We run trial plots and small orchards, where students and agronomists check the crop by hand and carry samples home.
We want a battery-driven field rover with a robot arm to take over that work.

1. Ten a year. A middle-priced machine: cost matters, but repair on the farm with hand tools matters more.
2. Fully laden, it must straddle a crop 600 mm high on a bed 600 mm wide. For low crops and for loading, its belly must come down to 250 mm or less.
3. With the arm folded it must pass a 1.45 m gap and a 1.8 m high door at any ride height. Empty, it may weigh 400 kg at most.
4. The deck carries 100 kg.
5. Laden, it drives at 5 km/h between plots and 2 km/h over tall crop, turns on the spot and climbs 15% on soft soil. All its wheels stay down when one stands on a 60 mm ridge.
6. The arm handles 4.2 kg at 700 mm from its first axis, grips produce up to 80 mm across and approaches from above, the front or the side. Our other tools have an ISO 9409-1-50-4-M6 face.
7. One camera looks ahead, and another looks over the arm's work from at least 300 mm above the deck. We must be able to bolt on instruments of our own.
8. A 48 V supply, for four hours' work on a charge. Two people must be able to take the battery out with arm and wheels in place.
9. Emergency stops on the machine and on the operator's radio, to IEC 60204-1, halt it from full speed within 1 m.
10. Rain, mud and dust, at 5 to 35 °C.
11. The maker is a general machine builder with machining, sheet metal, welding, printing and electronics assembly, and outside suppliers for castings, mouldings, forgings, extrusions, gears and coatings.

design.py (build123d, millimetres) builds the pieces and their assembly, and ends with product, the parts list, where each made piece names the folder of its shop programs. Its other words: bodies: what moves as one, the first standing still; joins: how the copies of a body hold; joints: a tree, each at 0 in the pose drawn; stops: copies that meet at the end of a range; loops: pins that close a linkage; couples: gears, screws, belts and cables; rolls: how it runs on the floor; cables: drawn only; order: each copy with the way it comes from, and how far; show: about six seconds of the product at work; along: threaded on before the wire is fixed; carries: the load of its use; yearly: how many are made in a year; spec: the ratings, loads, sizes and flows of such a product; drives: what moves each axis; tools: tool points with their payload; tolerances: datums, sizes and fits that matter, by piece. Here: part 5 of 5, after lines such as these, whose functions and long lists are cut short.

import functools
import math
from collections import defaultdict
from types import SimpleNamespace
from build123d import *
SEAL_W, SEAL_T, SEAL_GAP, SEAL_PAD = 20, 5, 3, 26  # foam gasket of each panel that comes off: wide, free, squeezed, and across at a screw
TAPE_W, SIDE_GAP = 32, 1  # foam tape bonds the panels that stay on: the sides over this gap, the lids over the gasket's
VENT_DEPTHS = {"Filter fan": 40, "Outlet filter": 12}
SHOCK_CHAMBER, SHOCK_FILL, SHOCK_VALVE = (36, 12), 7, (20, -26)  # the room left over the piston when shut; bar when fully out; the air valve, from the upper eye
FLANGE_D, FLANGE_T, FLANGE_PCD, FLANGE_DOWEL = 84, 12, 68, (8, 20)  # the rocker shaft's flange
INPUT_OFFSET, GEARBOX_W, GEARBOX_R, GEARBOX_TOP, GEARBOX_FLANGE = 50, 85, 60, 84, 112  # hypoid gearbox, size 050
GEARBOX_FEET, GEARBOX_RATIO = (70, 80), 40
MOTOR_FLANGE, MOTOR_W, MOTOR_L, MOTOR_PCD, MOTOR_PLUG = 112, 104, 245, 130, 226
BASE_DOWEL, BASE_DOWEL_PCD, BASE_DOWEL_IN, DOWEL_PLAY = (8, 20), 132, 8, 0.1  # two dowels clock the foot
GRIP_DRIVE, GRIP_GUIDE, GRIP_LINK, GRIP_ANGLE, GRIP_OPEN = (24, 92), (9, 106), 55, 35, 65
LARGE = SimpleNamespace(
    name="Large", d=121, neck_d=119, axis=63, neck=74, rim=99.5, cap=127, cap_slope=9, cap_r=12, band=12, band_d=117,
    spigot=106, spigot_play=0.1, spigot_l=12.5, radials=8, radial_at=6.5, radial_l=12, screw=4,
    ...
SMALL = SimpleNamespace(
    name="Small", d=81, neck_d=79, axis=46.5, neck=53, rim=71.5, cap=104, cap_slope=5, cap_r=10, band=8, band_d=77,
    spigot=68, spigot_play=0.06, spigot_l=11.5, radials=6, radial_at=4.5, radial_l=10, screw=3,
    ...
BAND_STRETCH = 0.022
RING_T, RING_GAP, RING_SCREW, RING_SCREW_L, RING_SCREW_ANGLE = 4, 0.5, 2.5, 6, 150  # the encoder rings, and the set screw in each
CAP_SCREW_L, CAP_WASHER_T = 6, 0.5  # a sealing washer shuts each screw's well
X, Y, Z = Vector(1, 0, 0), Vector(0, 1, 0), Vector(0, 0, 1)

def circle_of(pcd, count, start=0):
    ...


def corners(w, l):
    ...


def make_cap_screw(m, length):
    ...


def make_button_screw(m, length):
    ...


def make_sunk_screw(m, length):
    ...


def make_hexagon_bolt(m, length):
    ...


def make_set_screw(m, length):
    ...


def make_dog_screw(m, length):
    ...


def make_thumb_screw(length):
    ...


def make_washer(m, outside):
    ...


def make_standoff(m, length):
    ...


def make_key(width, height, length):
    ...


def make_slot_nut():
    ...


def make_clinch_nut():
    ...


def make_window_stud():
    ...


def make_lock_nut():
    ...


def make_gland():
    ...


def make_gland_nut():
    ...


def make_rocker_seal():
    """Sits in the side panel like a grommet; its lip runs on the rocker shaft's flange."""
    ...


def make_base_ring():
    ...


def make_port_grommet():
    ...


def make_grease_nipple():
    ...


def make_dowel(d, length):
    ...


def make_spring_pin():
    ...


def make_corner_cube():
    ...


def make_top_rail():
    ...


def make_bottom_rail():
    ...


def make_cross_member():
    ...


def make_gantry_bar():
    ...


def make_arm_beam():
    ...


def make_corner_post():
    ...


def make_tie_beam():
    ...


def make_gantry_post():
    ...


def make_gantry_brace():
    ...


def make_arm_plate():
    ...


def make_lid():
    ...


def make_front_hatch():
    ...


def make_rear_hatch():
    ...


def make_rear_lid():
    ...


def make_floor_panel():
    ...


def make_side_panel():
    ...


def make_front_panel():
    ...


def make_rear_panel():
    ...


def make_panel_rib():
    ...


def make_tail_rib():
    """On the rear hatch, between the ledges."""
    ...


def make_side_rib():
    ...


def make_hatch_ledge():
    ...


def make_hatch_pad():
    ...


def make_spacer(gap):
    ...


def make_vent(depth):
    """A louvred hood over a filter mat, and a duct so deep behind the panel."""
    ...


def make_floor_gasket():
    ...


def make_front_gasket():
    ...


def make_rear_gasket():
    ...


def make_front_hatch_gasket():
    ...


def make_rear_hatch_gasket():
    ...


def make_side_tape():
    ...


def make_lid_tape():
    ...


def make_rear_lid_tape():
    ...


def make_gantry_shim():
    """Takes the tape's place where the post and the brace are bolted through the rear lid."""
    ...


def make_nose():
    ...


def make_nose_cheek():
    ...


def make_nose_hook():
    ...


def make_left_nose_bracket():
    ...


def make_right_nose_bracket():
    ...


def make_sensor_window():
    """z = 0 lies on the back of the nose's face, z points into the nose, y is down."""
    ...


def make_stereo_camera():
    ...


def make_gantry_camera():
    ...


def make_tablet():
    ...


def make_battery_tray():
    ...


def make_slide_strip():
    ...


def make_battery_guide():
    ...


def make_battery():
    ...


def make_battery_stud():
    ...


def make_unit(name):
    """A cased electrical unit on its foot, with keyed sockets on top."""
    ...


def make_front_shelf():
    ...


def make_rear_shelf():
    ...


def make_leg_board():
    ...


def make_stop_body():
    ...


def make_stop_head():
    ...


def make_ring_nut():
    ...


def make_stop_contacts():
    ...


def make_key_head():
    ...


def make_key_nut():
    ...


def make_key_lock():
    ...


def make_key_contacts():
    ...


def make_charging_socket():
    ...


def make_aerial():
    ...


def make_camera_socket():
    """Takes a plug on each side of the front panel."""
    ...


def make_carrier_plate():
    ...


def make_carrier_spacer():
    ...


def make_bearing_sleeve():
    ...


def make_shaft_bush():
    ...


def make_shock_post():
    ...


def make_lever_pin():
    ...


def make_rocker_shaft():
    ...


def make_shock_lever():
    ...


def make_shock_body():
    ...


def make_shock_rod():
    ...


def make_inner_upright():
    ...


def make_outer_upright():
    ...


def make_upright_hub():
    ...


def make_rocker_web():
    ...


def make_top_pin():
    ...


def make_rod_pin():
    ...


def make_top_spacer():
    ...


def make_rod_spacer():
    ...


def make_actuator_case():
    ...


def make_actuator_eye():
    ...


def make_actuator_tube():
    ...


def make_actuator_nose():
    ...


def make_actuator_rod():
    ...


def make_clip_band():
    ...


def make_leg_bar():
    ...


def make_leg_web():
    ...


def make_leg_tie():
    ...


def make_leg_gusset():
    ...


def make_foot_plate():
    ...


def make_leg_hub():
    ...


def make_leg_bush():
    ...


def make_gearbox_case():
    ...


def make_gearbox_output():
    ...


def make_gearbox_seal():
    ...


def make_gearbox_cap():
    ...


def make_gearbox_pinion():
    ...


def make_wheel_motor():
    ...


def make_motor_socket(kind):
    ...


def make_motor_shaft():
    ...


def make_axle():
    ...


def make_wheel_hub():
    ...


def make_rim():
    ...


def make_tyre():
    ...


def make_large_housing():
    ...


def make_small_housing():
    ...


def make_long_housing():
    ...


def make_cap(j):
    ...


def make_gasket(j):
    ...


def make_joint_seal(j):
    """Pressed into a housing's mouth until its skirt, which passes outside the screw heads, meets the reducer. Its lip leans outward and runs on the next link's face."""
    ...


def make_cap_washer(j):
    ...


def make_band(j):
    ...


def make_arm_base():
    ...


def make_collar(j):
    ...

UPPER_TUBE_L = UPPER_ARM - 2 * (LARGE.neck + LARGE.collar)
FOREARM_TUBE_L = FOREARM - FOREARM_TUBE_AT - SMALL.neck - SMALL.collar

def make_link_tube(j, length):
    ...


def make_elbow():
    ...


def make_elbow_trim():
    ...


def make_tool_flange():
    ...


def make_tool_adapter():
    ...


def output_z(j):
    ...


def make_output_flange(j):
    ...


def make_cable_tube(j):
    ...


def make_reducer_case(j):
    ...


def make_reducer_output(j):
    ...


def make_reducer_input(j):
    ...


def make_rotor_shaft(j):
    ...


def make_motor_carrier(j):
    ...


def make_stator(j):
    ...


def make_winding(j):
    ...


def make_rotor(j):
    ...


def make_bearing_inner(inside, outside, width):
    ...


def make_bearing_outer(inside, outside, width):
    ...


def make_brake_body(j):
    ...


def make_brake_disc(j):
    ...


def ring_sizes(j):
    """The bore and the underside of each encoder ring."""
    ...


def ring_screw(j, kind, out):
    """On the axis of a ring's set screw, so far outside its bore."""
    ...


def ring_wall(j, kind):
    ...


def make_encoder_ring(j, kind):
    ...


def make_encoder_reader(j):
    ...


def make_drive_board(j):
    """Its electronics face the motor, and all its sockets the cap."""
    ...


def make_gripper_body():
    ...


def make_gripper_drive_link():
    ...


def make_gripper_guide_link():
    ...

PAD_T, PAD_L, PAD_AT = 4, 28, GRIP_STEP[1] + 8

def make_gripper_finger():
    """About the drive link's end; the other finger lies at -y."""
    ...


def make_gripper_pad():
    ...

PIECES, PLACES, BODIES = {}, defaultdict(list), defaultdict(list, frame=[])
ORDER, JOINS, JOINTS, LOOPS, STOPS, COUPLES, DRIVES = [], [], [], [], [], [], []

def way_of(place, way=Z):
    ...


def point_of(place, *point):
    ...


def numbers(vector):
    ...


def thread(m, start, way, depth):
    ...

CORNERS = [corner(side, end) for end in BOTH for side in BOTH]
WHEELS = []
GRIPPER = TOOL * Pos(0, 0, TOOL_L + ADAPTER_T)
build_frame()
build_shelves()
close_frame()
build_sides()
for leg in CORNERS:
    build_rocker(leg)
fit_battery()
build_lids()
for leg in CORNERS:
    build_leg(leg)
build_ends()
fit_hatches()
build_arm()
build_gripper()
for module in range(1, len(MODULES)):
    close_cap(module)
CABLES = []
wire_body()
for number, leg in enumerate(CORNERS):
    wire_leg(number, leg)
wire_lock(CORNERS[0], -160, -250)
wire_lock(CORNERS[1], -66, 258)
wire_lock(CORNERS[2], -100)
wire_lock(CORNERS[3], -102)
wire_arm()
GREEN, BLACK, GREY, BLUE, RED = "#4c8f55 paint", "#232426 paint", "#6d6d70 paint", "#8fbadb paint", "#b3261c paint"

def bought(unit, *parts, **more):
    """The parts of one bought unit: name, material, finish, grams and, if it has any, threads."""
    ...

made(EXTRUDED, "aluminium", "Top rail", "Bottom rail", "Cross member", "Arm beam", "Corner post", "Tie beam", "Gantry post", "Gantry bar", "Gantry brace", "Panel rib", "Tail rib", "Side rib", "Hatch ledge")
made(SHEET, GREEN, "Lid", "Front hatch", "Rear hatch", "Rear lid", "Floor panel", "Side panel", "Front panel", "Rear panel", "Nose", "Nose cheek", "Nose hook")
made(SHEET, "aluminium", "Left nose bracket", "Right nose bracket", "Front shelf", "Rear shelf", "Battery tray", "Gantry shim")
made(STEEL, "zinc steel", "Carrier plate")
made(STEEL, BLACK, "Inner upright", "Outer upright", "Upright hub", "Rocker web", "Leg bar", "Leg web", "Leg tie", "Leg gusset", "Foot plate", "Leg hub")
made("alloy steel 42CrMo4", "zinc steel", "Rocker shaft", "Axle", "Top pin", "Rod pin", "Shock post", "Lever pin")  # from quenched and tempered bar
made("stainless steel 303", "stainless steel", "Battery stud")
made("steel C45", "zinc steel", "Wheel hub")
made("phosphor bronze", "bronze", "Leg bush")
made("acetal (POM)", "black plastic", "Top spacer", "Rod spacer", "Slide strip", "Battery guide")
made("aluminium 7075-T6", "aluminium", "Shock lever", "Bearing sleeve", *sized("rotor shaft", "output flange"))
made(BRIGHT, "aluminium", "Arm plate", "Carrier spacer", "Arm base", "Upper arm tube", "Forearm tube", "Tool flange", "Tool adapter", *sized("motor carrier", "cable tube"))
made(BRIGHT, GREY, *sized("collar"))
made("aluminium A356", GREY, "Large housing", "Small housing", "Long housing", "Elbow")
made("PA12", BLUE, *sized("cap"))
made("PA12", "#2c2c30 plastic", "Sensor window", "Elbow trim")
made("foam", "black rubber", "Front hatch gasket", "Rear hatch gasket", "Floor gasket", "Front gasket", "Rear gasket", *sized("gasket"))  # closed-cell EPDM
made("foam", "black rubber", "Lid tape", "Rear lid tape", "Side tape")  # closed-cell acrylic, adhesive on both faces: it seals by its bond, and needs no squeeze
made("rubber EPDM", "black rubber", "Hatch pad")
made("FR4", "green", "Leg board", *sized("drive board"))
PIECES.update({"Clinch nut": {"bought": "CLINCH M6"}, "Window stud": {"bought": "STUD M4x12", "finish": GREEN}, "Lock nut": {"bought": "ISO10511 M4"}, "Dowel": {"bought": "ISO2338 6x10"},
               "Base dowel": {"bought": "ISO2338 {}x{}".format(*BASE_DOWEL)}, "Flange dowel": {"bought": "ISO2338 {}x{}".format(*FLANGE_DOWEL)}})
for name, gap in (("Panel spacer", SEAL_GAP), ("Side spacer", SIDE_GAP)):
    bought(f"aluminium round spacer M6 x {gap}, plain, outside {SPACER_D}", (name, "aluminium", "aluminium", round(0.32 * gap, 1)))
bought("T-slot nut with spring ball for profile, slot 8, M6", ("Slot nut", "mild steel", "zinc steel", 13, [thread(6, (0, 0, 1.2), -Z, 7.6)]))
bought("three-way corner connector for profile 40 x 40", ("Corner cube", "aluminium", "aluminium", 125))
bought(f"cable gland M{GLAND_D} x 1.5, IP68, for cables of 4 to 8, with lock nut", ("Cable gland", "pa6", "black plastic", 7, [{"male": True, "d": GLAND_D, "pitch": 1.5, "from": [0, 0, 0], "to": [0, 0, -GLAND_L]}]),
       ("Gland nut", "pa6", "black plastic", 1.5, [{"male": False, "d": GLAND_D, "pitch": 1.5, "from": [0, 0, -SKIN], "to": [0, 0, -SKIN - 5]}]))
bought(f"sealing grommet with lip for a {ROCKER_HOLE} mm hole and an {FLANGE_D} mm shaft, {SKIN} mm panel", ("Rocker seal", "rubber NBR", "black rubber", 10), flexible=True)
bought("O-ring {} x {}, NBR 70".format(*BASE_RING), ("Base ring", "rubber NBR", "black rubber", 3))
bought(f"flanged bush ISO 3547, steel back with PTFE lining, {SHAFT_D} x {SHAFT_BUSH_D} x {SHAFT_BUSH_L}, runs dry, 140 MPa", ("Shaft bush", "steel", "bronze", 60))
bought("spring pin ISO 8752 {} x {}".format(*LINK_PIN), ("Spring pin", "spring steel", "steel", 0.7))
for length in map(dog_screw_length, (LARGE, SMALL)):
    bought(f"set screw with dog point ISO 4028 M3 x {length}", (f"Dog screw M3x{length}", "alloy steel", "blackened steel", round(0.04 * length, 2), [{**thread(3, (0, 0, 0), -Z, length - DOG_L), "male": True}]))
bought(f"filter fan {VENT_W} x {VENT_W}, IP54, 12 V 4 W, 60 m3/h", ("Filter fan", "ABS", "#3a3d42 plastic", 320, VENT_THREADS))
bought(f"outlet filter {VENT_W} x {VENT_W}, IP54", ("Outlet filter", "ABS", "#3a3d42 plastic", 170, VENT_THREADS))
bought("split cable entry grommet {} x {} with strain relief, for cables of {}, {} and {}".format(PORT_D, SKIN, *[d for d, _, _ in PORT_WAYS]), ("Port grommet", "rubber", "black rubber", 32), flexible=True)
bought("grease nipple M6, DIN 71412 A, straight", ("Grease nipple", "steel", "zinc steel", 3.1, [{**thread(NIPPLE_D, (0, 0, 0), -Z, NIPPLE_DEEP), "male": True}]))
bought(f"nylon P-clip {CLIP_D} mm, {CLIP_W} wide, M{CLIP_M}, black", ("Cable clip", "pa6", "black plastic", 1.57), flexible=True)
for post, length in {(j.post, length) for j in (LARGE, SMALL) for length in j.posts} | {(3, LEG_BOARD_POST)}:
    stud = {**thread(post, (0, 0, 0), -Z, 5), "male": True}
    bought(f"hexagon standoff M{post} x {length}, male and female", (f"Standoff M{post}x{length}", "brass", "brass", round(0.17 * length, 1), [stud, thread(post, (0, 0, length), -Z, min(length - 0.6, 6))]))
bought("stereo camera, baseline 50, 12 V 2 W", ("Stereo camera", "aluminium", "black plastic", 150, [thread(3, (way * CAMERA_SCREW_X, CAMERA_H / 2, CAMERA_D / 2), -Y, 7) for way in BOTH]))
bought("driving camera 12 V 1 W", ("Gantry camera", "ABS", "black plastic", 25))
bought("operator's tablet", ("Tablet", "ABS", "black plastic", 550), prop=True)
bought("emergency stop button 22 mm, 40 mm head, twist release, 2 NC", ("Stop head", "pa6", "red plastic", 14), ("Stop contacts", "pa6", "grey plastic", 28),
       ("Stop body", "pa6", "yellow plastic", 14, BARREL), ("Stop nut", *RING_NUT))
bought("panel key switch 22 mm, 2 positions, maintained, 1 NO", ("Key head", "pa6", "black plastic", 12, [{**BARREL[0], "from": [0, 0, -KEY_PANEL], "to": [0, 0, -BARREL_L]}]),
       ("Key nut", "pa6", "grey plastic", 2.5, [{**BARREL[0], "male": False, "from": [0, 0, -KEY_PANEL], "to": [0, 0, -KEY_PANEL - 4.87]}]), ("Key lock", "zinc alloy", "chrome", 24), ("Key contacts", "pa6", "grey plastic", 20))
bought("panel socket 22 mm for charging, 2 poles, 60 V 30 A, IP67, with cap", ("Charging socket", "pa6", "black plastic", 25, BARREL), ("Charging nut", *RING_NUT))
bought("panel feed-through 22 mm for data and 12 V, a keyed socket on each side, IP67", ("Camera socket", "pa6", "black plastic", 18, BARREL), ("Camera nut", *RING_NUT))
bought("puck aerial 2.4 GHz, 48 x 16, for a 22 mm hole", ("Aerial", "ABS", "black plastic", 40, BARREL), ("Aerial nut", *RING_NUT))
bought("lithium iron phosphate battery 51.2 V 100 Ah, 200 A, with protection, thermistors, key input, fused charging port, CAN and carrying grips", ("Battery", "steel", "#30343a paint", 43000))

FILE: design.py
for unit, rating, finish, grams in (
        ("Wheel driver", "brushless servo driver 48 V, 30 A, 60 A peak, with brake output and CAN", BLACK, 900),
        ("Computer", "embedded computer with graphics processor 12 V 40 W", "#3a3d42 paint", 1100),
        ("Radio receiver", "radio receiver 12 V 2 W, with two-channel stop output, PL d", "black plastic", 80),
        ("Fuse holder", "fuse holder with 200 A main fuse and 10 A control fuse, 58 V", "black plastic", 220),
        ("Contactor", "two contactors in series, 48 V 250 A, with mirror contacts and precharge, coils 12 V 6 W", "black plastic", 780),
        ("Safety relay", "two-channel safety relay 12 V 2 W, for two stop buttons and a radio stop, with an output at once and one delayed by 1 s", "yellow plastic", 260),
        ("Control converter", "DC converter 48 V to 12 V 120 W", "aluminium", 320),
        ("Lift converter", "DC converter 48 V to 24 V 1000 W", "aluminium", 1500),
        ("Logic controller", "programmable logic controller 12 V 8 W, with CAN and five 1 A outputs", "#d8d8d4 plastic", 520),
        ("Distribution block", "two-pole distribution block 250 A with branch fuses", "grey plastic", 550),
        ("Inertial unit", "inertial measuring unit 12 V 1 W", "orange plastic", 70),
        ("Arm controller", "DC control box for a six-axis arm 48 V 570 W", "aluminium", 4300)):
    bought(rating, (unit, "aluminium" if grams > 800 else "PA6", finish, grams))
bought(f"air shock absorber 200 x 30, eyes 15, piston 50, progressive 6 to 1, filled to {SHOCK_FILL} bar, with buffers at both ends and a hydraulic lock that a 12 V 6 W solenoid opens, 15 kN",
       ("Shock body", "aluminium", BLACK, 620), ("Shock rod", "aluminium", "chrome", 280))
bought("electric linear actuator 24 V 8 A, 10000 N, 7 mm/s, stroke 200, self-locking, with PTFE-bushed eyes, end switches and Hall counter", ("Actuator case", "aluminium", "#2a2a2c paint", 2700), ("Actuator eye", "steel", "zinc steel", 110),
       ("Actuator tube", "aluminium", "aluminium", 1200), ("Actuator nose", "PA6", "black plastic", 70), ("Actuator rod", "stainless steel", "chrome", 900))
bought("hypoid gearbox size 050, 40 to 1, 130 N m, 200 N m peak, efficiency 0.92, hollow output 25",
       ("Gearbox case", "aluminium", "aluminium", 1750, [thread(8, (x, y, GEARBOX_TOP), -Z, 14) for x, y in corners(*GEARBOX_FEET)] + [thread(8, (x, GEARBOX_FLANGE, INPUT_OFFSET + z), -Y, 12) for x, z in circle_of(MOTOR_PCD, 4, 45)]),
       ("Gearbox output", "steel", "steel", 1150), ("Gearbox pinion", "steel", "steel", 560), ("Gearbox seal", "rubber NBR", "black rubber", 15), ("Gearbox cap", "rubber NBR", "black rubber", 12))
bought("brushless servo motor 48 V 1.3 kW, 3.6 N m, 5.5 N m peak, 3400 rpm, with encoder and a power-off brake of 2.5 N m with hand release", ("Wheel motor", "aluminium", "#2a2a2c paint", 5200), ("Motor shaft", "steel", "steel", 1700),
       ("Motor socket", "brass", "nickel", 55), ("Encoder socket", "brass", "nickel", 25))
bought("pneumatic wheel 15 x 6.00-6 with lug tyre, 250 kg", ("Rim", "steel", RED, 1600), ("Tyre", "rubber", "#353331 rubber", 3400))
bought("two-finger servo gripper with motor 24 V 0.8 A and self-locking gearbox, 140 N, opening 100", ("Gripper body", "aluminium", "#8b8d90 paint", 690), ("Gripper drive link", "aluminium", "aluminium", 45),
       ("Gripper guide link", "aluminium", "aluminium", 25), ("Gripper finger", "aluminium", "aluminium", 25), ("Gripper pad", "rubber", "black rubber", 10))
for j, size, motor, grams in ((LARGE, "25, high torque, 100 to 1, 87 N m nominal, 140 mean, 204 peak, bore 29", "85 x 23, bore 51, 48 V, 2.3 N m at 15 A", (1428, 420, 200, 290, 80, 190, 26, 190, 25, 9)),
                              (SMALL, "17, 100 to 1, 24 N m nominal, 39 mean, 54 peak, bore 19", "50 x 14, bore 26, 48 V, 0.5 N m at 5 A", (630, 180, 90, 70, 20, 45, 8, 55, 8, 4))):
    case, disc, wave, stack, winding, magnets, bearing, brake, brake_disc, ring = grams
    bought(f"strain wave reducer, hollow unit {size}, with crossed roller bearing and seals", (f"{j.name} reducer", "alloy steel", "grey steel", case), (f"{j.name} reducer input", "alloy steel", "bright steel", wave),
           (f"{j.name} reducer output", "bearing steel", "bright steel", disc, [thread(j.screw, (x, y, output_z(j)), Z, 2 * j.screw + 1) for x, y in circle_of(j.out_pcd, j.bolts)]))
    bought(f"frameless torque motor {motor}", (f"{j.name} stator", "laminated silicon steel", "steel", stack), (f"{j.name} winding", "copper, potted", "copper", winding), (f"{j.name} rotor", "steel ring with neodymium magnets", "nickel", magnets))
    for kind, sizes, weight in (("bearing", j.bearing, bearing), ("tube bearing", j.tube_bearing, 8 if j is LARGE else 4)):
        bought("thin section ball bearing {} x {} x {}, clearance C3".format(*sizes), *[(f"{j.name} {kind} {race}", "bearing steel", "bright steel", round(share * weight, 1)) for race, share in (("inner", 0.4), ("outer", 0.6))])
    bought(f"spring-applied hollow brake 48 V 4 W, {j.brake_d} x {j.brake_t}, {2 if j is LARGE else 0.5} N m", (f"{j.name} brake", "steel", "zinc steel", brake), (f"{j.name} brake disc", "steel", "blackened steel", brake_disc))
    rings = [(f"{j.name} {kind} encoder ring", "steel", "blackened steel", 3 * ring, [thread(RING_SCREW, ring_screw(j, kind, 0).position, way_of(ring_screw(j, kind, 0)), ring_wall(j, kind))]) for kind in ring_sizes(j)]
    bought(f"dual absolute magnetic encoder {j.ring_od}, 19 bit, 3.3 V", (f"{j.name} encoder reader", "FR4", "#1d3f8f plastic", ring), *rings)
    bought(f"axial lip seal for a {j.flange_d} mm bore, NBR on a steel case, greased", (f"{j.name} joint seal", "rubber NBR", "black rubber", round(j.flange_d / 30, 1)))
    bought(f"nylon sealing washer M{j.post}, {j.cap_washer} x {CAP_WASHER_T}, captive on its screw", (f"{j.name} cap washer", "pa6", "white plastic", 0.01))
    bought(f"flat rubber ring {j.band_d * (1 - BAND_STRETCH):.0f} x {j.band}", (f"{j.name} band", "rubber", "black rubber", j.band))


def placed(name, piece):
    return [place * piece for place in PLACES[name]]


if __name__ == "__main__":
    assembly = Compound(children=[
        *placed("Tie beam", make_tie_beam()),  # Tie beam
        *placed("Carrier plate", make_carrier_plate()),  # Carrier plate
        *placed("Bearing sleeve", make_bearing_sleeve()),  # Bearing sleeve
        *placed("Shaft bush", make_shaft_bush()),  # Shaft bush
        *placed("Shock post", make_shock_post()),  # Shock post
        *placed("Carrier spacer", make_carrier_spacer()),  # Carrier spacer
        *placed("Top rail", make_top_rail()),  # Top rail
        *placed("Bottom rail", make_bottom_rail()),  # Bottom rail
        *placed("Arm beam", make_arm_beam()),  # Arm beam
        *placed("Arm plate", make_arm_plate()),  # Arm plate
        *placed("Cross member", make_cross_member()),  # Cross member
        *placed("Hatch ledge", make_hatch_ledge()),  # Hatch ledge
        *placed("Front shelf", make_front_shelf()),  # Front shelf
        *placed("Wheel driver", make_unit("Wheel driver")),  # Wheel driver
        *placed("Computer", make_unit("Computer")),  # Computer
        *placed("Fuse holder", make_unit("Fuse holder")),  # Fuse holder
        *placed("Contactor", make_unit("Contactor")),  # Contactor
        *placed("Safety relay", make_unit("Safety relay")),  # Safety relay
        *placed("Control converter", make_unit("Control converter")),  # Control converter
        *placed("Slot nut", make_slot_nut()),  # Slot nut
        *placed("Rear shelf", make_rear_shelf()),  # Rear shelf
        *placed("Radio receiver", make_unit("Radio receiver")),  # Radio receiver
        *placed("Lift converter", make_unit("Lift converter")),  # Lift converter
        *placed("Logic controller", make_unit("Logic controller")),  # Logic controller
        *placed("Distribution block", make_unit("Distribution block")),  # Distribution block
        *placed("Inertial unit", make_unit("Inertial unit")),  # Inertial unit
        *placed("Arm controller", make_unit("Arm controller")),  # Arm controller
        *placed("Leg board", make_leg_board()),  # Leg board
        *placed("Corner cube", make_corner_cube()),  # Corner cube
        *placed("Corner post", make_corner_post()),  # Corner post
        *placed("Side panel", make_side_panel()),  # Side panel
        *placed("Side tape", make_side_tape()),  # Side tape
        *placed("Side spacer", make_spacer(SIDE_GAP)),  # Side spacer
        *placed("Side rib", make_side_rib()),  # Side rib
        *placed("Rocker seal", make_rocker_seal()),  # Rocker seal
        *placed("Port grommet", make_port_grommet()),  # Port grommet
        *placed("Rocker shaft", make_rocker_shaft()),  # Rocker shaft
        *placed("Inner upright", make_inner_upright()),  # Inner upright
        *placed("Flange dowel", make_dowel(*FLANGE_DOWEL)),  # Flange dowel
        *placed("Rocker web", make_rocker_web()),  # Rocker web
        *placed("Shock lever", make_shock_lever()),  # Shock lever
        *placed("Lever pin", make_lever_pin()),  # Lever pin
        *placed("Shock body", make_shock_body()),  # Shock body
        *placed("Shock rod", make_shock_rod()),  # Shock rod
        *placed("Battery tray", make_battery_tray()),  # Battery tray
        *placed("Clinch nut", make_clinch_nut()),  # Clinch nut
        *placed("Battery stud", make_battery_stud()),  # Battery stud
        *placed("Slide strip", make_slide_strip()),  # Slide strip
        *placed("Battery guide", make_battery_guide()),  # Battery guide
        *placed("Battery", make_battery()),  # Battery
        *placed("Lid", make_lid()),  # Lid
        *placed("Lid tape", make_lid_tape()),  # Lid tape
        *placed("Panel spacer", make_spacer(SEAL_GAP)),  # Panel spacer
        *placed("Rear lid", make_rear_lid()),  # Rear lid
        *placed("Rear lid tape", make_rear_lid_tape()),  # Rear lid tape
        *placed("Gantry shim", make_gantry_shim()),  # Gantry shim
        *placed("Cable gland", make_gland()),  # Cable gland
        *placed("Gland nut", make_gland_nut()),  # Gland nut
        *placed("Gantry post", make_gantry_post()),  # Gantry post
        *placed("Gantry bar", make_gantry_bar()),  # Gantry bar
        *placed("Gantry brace", make_gantry_brace()),  # Gantry brace
        *placed("Gantry camera", make_gantry_camera()),  # Gantry camera
        *placed("Foot plate", make_foot_plate()),  # Foot plate
        *placed("Leg bar", make_leg_bar()),  # Leg bar
        *placed("Leg hub", make_leg_hub()),  # Leg hub
        *placed("Leg web", make_leg_web()),  # Leg web
        *placed("Leg tie", make_leg_tie()),  # Leg tie
        *placed("Leg gusset", make_leg_gusset()),  # Leg gusset
        *placed("Leg bush", make_leg_bush()),  # Leg bush
        *placed("Grease nipple", make_grease_nipple()),  # Grease nipple
        *placed("Outer upright", make_outer_upright()),  # Outer upright
        *placed("Upright hub", make_upright_hub()),  # Upright hub
        *placed("Actuator case", make_actuator_case()),  # Actuator case
        *placed("Actuator eye", make_actuator_eye()),  # Actuator eye
        *placed("Actuator tube", make_actuator_tube()),  # Actuator tube
        *placed("Actuator nose", make_actuator_nose()),  # Actuator nose

        *placed("Actuator rod", make_actuator_rod()),  # Actuator rod
        *placed("Top spacer", make_top_spacer()),  # Top spacer
        *placed("Top pin", make_top_pin()),  # Top pin
        *placed("Rod spacer", make_rod_spacer()),  # Rod spacer
        *placed("Rod pin", make_rod_pin()),  # Rod pin
        *placed("Gearbox case", make_gearbox_case()),  # Gearbox case
        *placed("Gearbox output", make_gearbox_output()),  # Gearbox output
        *placed("Gearbox pinion", make_gearbox_pinion()),  # Gearbox pinion
        *placed("Gearbox cap", make_gearbox_cap()),  # Gearbox cap
        *placed("Gearbox seal", make_gearbox_seal()),  # Gearbox seal
        *placed("Wheel motor", make_wheel_motor()),  # Wheel motor
        *placed("Motor shaft", make_motor_shaft()),  # Motor shaft
        *placed("Motor socket", make_motor_socket("motor")),  # Motor socket
        *placed("Encoder socket", make_motor_socket("encoder")),  # Encoder socket
        *placed("Axle", make_axle()),  # Axle
        *placed("Wheel hub", make_wheel_hub()),  # Wheel hub
        *placed("Rim", make_rim()),  # Rim
        *placed("Tyre", make_tyre()),  # Tyre
        *placed("Cable clip", make_clip_band()),  # Cable clip
        *placed("Floor panel", make_floor_panel()),  # Floor panel
        *placed("Floor gasket", make_floor_gasket()),  # Floor gasket
        *placed("Rear panel", make_rear_panel()),  # Rear panel
        *placed("Rear gasket", make_rear_gasket()),  # Rear gasket
        *placed("Filter fan", make_vent(VENT_DEPTHS["Filter fan"])),  # Filter fan
        *placed("Outlet filter", make_vent(VENT_DEPTHS["Outlet filter"])),  # Outlet filter
        *placed("Stop body", make_stop_body()),  # Stop body
        *placed("Stop head", make_stop_head()),  # Stop head
        *placed("Stop nut", make_ring_nut()),  # Stop nut
        *placed("Stop contacts", make_stop_contacts()),  # Stop contacts
        *placed("Key head", make_key_head()),  # Key head
        *placed("Key lock", make_key_lock()),  # Key lock
        *placed("Key nut", make_key_nut()),  # Key nut
        *placed("Key contacts", make_key_contacts()),  # Key contacts
        *placed("Charging socket", make_charging_socket()),  # Charging socket
        *placed("Charging nut", make_ring_nut()),  # Charging nut
        *placed("Aerial", make_aerial()),  # Aerial
        *placed("Aerial nut", make_ring_nut()),  # Aerial nut
        *placed("Front panel", make_front_panel()),  # Front panel
        *placed("Front gasket", make_front_gasket()),  # Front gasket
        *placed("Panel rib", make_panel_rib()),  # Panel rib
        *placed("Camera socket", make_camera_socket()),  # Camera socket
        *placed("Camera nut", make_ring_nut()),  # Camera nut
        *placed("Right nose bracket", make_right_nose_bracket()),  # Right nose bracket
        *placed("Left nose bracket", make_left_nose_bracket()),  # Left nose bracket
        *placed("Nose", make_nose()),  # Nose
        *placed("Nose cheek", make_nose_cheek()),  # Nose cheek
        *placed("Nose hook", make_nose_hook()),  # Nose hook
        *placed("Window stud", make_window_stud()),  # Window stud
        *placed("Sensor window", make_sensor_window()),  # Sensor window
        *placed("Stereo camera", make_stereo_camera()),  # Stereo camera
        *placed("Lock nut", make_lock_nut()),  # Lock nut
        *placed("Hatch pad", make_hatch_pad()),  # Hatch pad
        *placed("Rear hatch", make_rear_hatch()),  # Rear hatch
        *placed("Tail rib", make_tail_rib()),  # Tail rib
        *placed("Rear hatch gasket", make_rear_hatch_gasket()),  # Rear hatch gasket
        *placed("Front hatch", make_front_hatch()),  # Front hatch
        *placed("Front hatch gasket", make_front_hatch_gasket()),  # Front hatch gasket
        *placed("Tablet", make_tablet()),  # Tablet
        *placed("Base dowel", make_dowel(*BASE_DOWEL)),  # Base dowel
        *placed("Base ring", make_base_ring()),  # Base ring
        *placed("Arm base", make_arm_base()),  # Arm base
        *placed("Large housing", make_large_housing()),  # Large housing
        *placed("Large reducer", make_reducer_case(LARGE)),  # Large reducer
        *placed("Large reducer output", make_reducer_output(LARGE)),  # Large reducer output
        *placed("Large reducer input", make_reducer_input(LARGE)),  # Large reducer input
        *placed("Large rotor shaft", make_rotor_shaft(LARGE)),  # Large rotor shaft
        *placed("Large tube bearing inner", make_bearing_inner(*LARGE.tube_bearing)),  # Large tube bearing inner
        *placed("Large tube bearing outer", make_bearing_outer(*LARGE.tube_bearing)),  # Large tube bearing outer
        *placed("Large rotor", make_rotor(LARGE)),  # Large rotor
        *placed("Large motor carrier", make_motor_carrier(LARGE)),  # Large motor carrier
        *placed("Large stator", make_stator(LARGE)),  # Large stator
        *placed("Large winding", make_winding(LARGE)),  # Large winding
        *placed("Large bearing inner", make_bearing_inner(*LARGE.bearing)),  # Large bearing inner
        *placed("Large bearing outer", make_bearing_outer(*LARGE.bearing)),  # Large bearing outer
        *placed("Large brake", make_brake_body(LARGE)),  # Large brake
        *placed("Large brake disc", make_brake_disc(LARGE)),  # Large brake disc
        *placed("Large motor encoder ring", make_encoder_ring(LARGE, "motor")),  # Large motor encoder ring
        *placed("Large output flange", make_output_flange(LARGE)),  # Large output flange
        *placed("Large cable tube", make_cable_tube(LARGE)),  # Large cable tube
        *placed("Large encoder reader", make_encoder_reader(LARGE)),  # Large encoder reader
        *placed("Large output encoder ring", make_encoder_ring(LARGE, "output")),  # Large output encoder ring
        *placed("Large drive board", make_drive_board(LARGE)),  # Large drive board
        *placed("Large gasket", make_gasket(LARGE)),  # Large gasket
        *placed("Large cap", make_cap(LARGE)),  # Large cap
        *placed("Large cap washer", make_cap_washer(LARGE)),  # Large cap washer
        *placed("Large joint seal", make_joint_seal(LARGE)),  # Large joint seal
        *placed("Large band", make_band(LARGE)),  # Large band
        *placed("Upper arm tube", make_link_tube(LARGE, UPPER_TUBE_L)),  # Upper arm tube
        *placed("Large collar", make_collar(LARGE)),  # Large collar
        *placed("Spring pin", make_spring_pin()),  # Spring pin
        *placed("Elbow", make_elbow()),  # Elbow
        *placed("Forearm tube", make_link_tube(SMALL, FOREARM_TUBE_L)),  # Forearm tube
        *placed("Elbow trim", make_elbow_trim()),  # Elbow trim
        *placed("Small collar", make_collar(SMALL)),  # Small collar
        *placed("Small housing", make_small_housing()),  # Small housing
        *placed("Small reducer", make_reducer_case(SMALL)),  # Small reducer
        *placed("Small reducer output", make_reducer_output(SMALL)),  # Small reducer output
        *placed("Small reducer input", make_reducer_input(SMALL)),  # Small reducer input
        *placed("Small rotor shaft", make_rotor_shaft(SMALL)),  # Small rotor shaft
        *placed("Small tube bearing inner", make_bearing_inner(*SMALL.tube_bearing)),  # Small tube bearing inner
        *placed("Small tube bearing outer", make_bearing_outer(*SMALL.tube_bearing)),  # Small tube bearing outer
        *placed("Small rotor", make_rotor(SMALL)),  # Small rotor
        *placed("Small motor carrier", make_motor_carrier(SMALL)),  # Small motor carrier
        *placed("Small stator", make_stator(SMALL)),  # Small stator
        *placed("Small winding", make_winding(SMALL)),  # Small winding
        *placed("Small bearing inner", make_bearing_inner(*SMALL.bearing)),  # Small bearing inner
        *placed("Small bearing outer", make_bearing_outer(*SMALL.bearing)),  # Small bearing outer
        *placed("Small brake", make_brake_body(SMALL)),  # Small brake
        *placed("Small brake disc", make_brake_disc(SMALL)),  # Small brake disc
        *placed("Small motor encoder ring", make_encoder_ring(SMALL, "motor")),  # Small motor encoder ring
        *placed("Small output flange", make_output_flange(SMALL)),  # Small output flange
        *placed("Small cable tube", make_cable_tube(SMALL)),  # Small cable tube
        *placed("Small encoder reader", make_encoder_reader(SMALL)),  # Small encoder reader
        *placed("Small output encoder ring", make_encoder_ring(SMALL, "output")),  # Small output encoder ring
        *placed("Small drive board", make_drive_board(SMALL)),  # Small drive board
        *placed("Small gasket", make_gasket(SMALL)),  # Small gasket
        *placed("Small cap", make_cap(SMALL)),  # Small cap
        *placed("Small cap washer", make_cap_washer(SMALL)),  # Small cap washer
        *placed("Small joint seal", make_joint_seal(SMALL)),  # Small joint seal
        *placed("Small band", make_band(SMALL)),  # Small band
        *placed("Long housing", make_long_housing()),  # Long housing
        *placed("Tool flange", make_tool_flange()),  # Tool flange
        *placed("Dowel", make_dowel(6, 10)),  # Dowel
        *placed("Tool adapter", make_tool_adapter()),  # Tool adapter
        *placed("Gripper body", make_gripper_body()),  # Gripper body
        *placed("Gripper drive link", make_gripper_drive_link()),  # Gripper drive link
        *placed("Gripper guide link", make_gripper_guide_link()),  # Gripper guide link
        *placed("Gripper finger", make_gripper_finger()),  # Gripper finger
        *placed("Gripper pad", make_gripper_pad()),  # Gripper pad
        *placed("Button screw M2.5x6", make_button_screw(2.5, 6)),  # Button screw M2.5x6
        *placed("Button screw M3x16", make_button_screw(3, 16)),  # Button screw M3x16
        *placed("Button screw M3x6", make_button_screw(3, 6)),  # Button screw M3x6
        *placed("Button screw M5x10", make_button_screw(5, 10)),  # Button screw M5x10
        *placed("Button screw M6x12", make_button_screw(6, 12)),  # Button screw M6x12
        *placed("Button screw M6x16", make_button_screw(6, 16)),  # Button screw M6x16
        *placed("Button screw M6x18", make_button_screw(6, 18)),  # Button screw M6x18
        *placed("Button screw M6x20", make_button_screw(6, 20)),  # Button screw M6x20
        *placed("Button screw M8x16", make_button_screw(8, 16)),  # Button screw M8x16
        *placed("Cap screw M2.5x12", make_cap_screw(2.5, 12)),  # Cap screw M2.5x12
        *placed("Cap screw M3x10", make_cap_screw(3, 10)),  # Cap screw M3x10
        *placed("Cap screw M3x16", make_cap_screw(3, 16)),  # Cap screw M3x16
        *placed("Cap screw M4x12", make_cap_screw(4, 12)),  # Cap screw M4x12
        *placed("Cap screw M4x20", make_cap_screw(4, 20)),  # Cap screw M4x20
        *placed("Cap screw M4x25", make_cap_screw(4, 25)),  # Cap screw M4x25
        *placed("Cap screw M4x8", make_cap_screw(4, 8)),  # Cap screw M4x8
        *placed("Cap screw M6x10", make_cap_screw(6, 10)),  # Cap screw M6x10
        *placed("Cap screw M6x16", make_cap_screw(6, 16)),  # Cap screw M6x16
        *placed("Cap screw M6x20", make_cap_screw(6, 20)),  # Cap screw M6x20
        *placed("Cap screw M6x25", make_cap_screw(6, 25)),  # Cap screw M6x25
        *placed("Cap screw M8x140", make_cap_screw(8, 140)),  # Cap screw M8x140
        *placed("Cap screw M8x20", make_cap_screw(8, 20)),  # Cap screw M8x20
        *placed("Cap screw M8x25", make_cap_screw(8, 25)),  # Cap screw M8x25
        *placed("Cap screw M8x35", make_cap_screw(8, 35)),  # Cap screw M8x35
        *placed("Cap screw M8x45", make_cap_screw(8, 45)),  # Cap screw M8x45
        *placed("Cap screw M8x50", make_cap_screw(8, 50)),  # Cap screw M8x50
        *placed("Dog screw M3x5", make_dog_screw(3, 5)),  # Dog screw M3x5
        *placed("Dog screw M3x8", make_dog_screw(3, 8)),  # Dog screw M3x8
        *placed("Hexagon bolt M10x16", make_hexagon_bolt(10, 16)),  # Hexagon bolt M10x16
        *placed("Hexagon bolt M10x20", make_hexagon_bolt(10, 20)),  # Hexagon bolt M10x20
        *placed("Hexagon bolt M12x25", make_hexagon_bolt(12, 25)),  # Hexagon bolt M12x25
        *placed("Key 8x7x40", make_key(8, 7, 40)),  # Key 8x7x40
        *placed("Key 8x7x50", make_key(8, 7, 50)),  # Key 8x7x50
        *placed("Set screw M2.5x6", make_set_screw(2.5, 6)),  # Set screw M2.5x6
        *placed("Standoff M2.5x12", make_standoff(2.5, 12)),  # Standoff M2.5x12
        *placed("Standoff M2.5x6", make_standoff(2.5, 6)),  # Standoff M2.5x6
        *placed("Standoff M2.5x8", make_standoff(2.5, 8)),  # Standoff M2.5x8
        *placed("Standoff M3x10", make_standoff(3, 10)),  # Standoff M3x10
        *placed("Standoff M3x16", make_standoff(3, 16)),  # Standoff M3x16
        *placed("Standoff M3x5", make_standoff(3, 5)),  # Standoff M3x5
        *placed("Standoff M3x8", make_standoff(3, 8)),  # Standoff M3x8
        *placed("Sunk screw M3x10", make_sunk_screw(3, 10)),  # Sunk screw M3x10
        *placed("Sunk screw M4x10", make_sunk_screw(4, 10)),  # Sunk screw M4x10
        *placed("Sunk screw M4x12", make_sunk_screw(4, 12)),  # Sunk screw M4x12
        *placed("Sunk screw M8x20", make_sunk_screw(8, 20)),  # Sunk screw M8x20
        *placed("Thumb screw M6x20", make_thumb_screw(20)),  # Thumb screw M6x20
        *placed("Thumb screw M6x30", make_thumb_screw(30)),  # Thumb screw M6x30
        *placed("Washer M10x40", make_washer(10, 40)),  # Washer M10x40
        *placed("Washer M12x50", make_washer(12, 50)),  # Washer M12x50
        *placed("Washer M6x22", make_washer(6, 22)),  # Washer M6x22
        *placed("Washer M8x24", make_washer(8, 24)),  # Washer M8x24
    ])

GRIP_AT = GRIP_DRIVE[1] + GRIP_LINK * math.cos(math.radians(GRIP_ANGLE)) + PAD_AT + PAD_L / 2
LIFTS = [c.name + " lift" for c in CORNERS]
product = {
    "name": "Field robot with lifting legs and a six-axis arm",
    "yearly": 10,
    "pieces": PIECES,
    "bodies": BODIES,
    "joins": JOINS,
    "tolerances": {"together": [["Rocker shaft", "Inner upright"]]},  # their three dowel holes are reamed through both, screwed together; each pair is numbered and stays a pair
    "joints": JOINTS,
    "loops": LOOPS,
    "stops": STOPS,
    "couples": COUPLES,
    "drives": DRIVES,
    "tools": [{"on": "Gripper body-1", "at": numbers(point_of(GRIPPER, 0, 0, GRIP_AT)), "payload_kg": 4.2}],  # between the pads, whose friction holds 2 x 0.5 x 140 N
    "rolls": {"along": [0, -1, 0], "wheels": WHEELS},
    "carries": [{"on": ["Lid-1", "Front hatch-1", "Rear hatch-1", "Rear lid-1"], "newtons": 1000}],
    # Rails
    #   The key switch (yellow) opens the battery's own switch and so takes all power off; the charging socket (red, 2 x 4 mm2, 30 A) goes to the battery's fused port
    #   48 V 150 A: battery (51.2 V nominal), 200 A fuse, two contactors, distribution block (35 mm2, red and black); from there four wheel drivers (30 A, 6 mm2), lift converter (20 A), arm controller (12 A)
    #   24 V 40 A: lift converter to the leg board (6 mm2), which makes its own 5 V and 3.3 V
    #   12 V 10 A: 10 A fuse ahead of the contactors, control converter; to computer, logic controller and safety relay
    #   each voltage, and each pole of a single lead, has a socket of its own kind
    # Loads and inputs
    #   wheel motor (30 A, 46 A peak) and its brake: its wheel driver, white screened cable of 15 mm (4 x 6 mm2 and 2 x 1 mm2); its encoder: the same driver, thin black cable
    #   lift actuator (8 A) with its end switches and Hall counter: one bridge of the leg board, black cable
    #   shocks' lock valves (0.5 A each) and filter fan (0.3 A): outputs of the logic controller (grey)
    #   arm: arm controller, then two grey leads of PTFE wire from board to board through the hollow shafts: 48 V (2 x 1.5 mm2, XT30, 15 A and 30 A peak), and CAN with the gripper's 24 V (4 x 0.14 mm2, GH, 1 A), which runs on to the gripper
    #   each joint's motor (red; 15 A and 20 A peak on an MR30, or 5 A and 6.2 A on a Micro-Fit), thermistor (white, SH of 2 ways), brake (yellow, SH of 3) and two encoders (grey, SH of 8): its own drive board
    #   stereo and gantry cameras: computer (black); aerial: radio receiver (black); radio receiver, inertial unit, computer and arm controller: logic controller (grey)
    #   CAN (violet): logic controller to the leg board, and through the four wheel drivers to the battery's management
    # Stopping (yellow), category 1 of IEC 60204-1
    #   either stop button (2 NC), the stop on the operator's radio and a lost link each trip the safety relay on two channels
    #   its first output makes the logic controller ramp the wheels down at 2 m/s2 (0.83 s from 1.66 m/s; the rear wheels lift at 3.9 m/s2 or more) and halt the arm
    #   its second drops both contactors 1 s later, watched by their mirror contacts: all drives lose power and all brakes close
    #   with the legs under 50 degrees from plumb the speed is held to 0.8 m/s, too slow to tip over on locked wheels on the level; downhill it could still pitch over, and the lower speed for that is not set yet
    "cables": CABLES,
    "order": ORDER,
    "show": [
        {"move": {"roll": 200, LIFTS[0]: 130}, "seconds": 0.6},
        {"move": {"roll": 400, LIFTS[0]: 0, LIFTS[1]: 130}, "seconds": 0.6},
        {"move": {"roll": 600, LIFTS[1]: 0, LIFTS[2]: 130, "shoulder": -25, "elbow": 45}, "seconds": 0.6},
        {"move": {"roll": 800, LIFTS[2]: 0, LIFTS[3]: 130, "shoulder": -50, "elbow": 120, "wrist 2": -45}, "seconds": 0.6},
        {"move": {"roll": 900, LIFTS[3]: 0, "base": -20, "shoulder": -16, "elbow": 217, "wrist 1": 19, "wrist 2": -90, "finger 1": -25}, "seconds": 1.3},
        {"move": {"finger 1": 12}, "seconds": 0.4},
        {"move": {"shoulder": -50, "elbow": 225, "wrist 1": -7, "wrist 3": 90}, "seconds": 0.7},
        {"move": {"base": -170, "shoulder": -62, "elbow": 250, "wrist 1": 6}, "seconds": 1.3},
        {"move": {"finger 1": -25}, "seconds": 0.4},
    ],
    "spec": {"grams": 350000, "volts": 48, "size": [1286, None, 1512]},
}
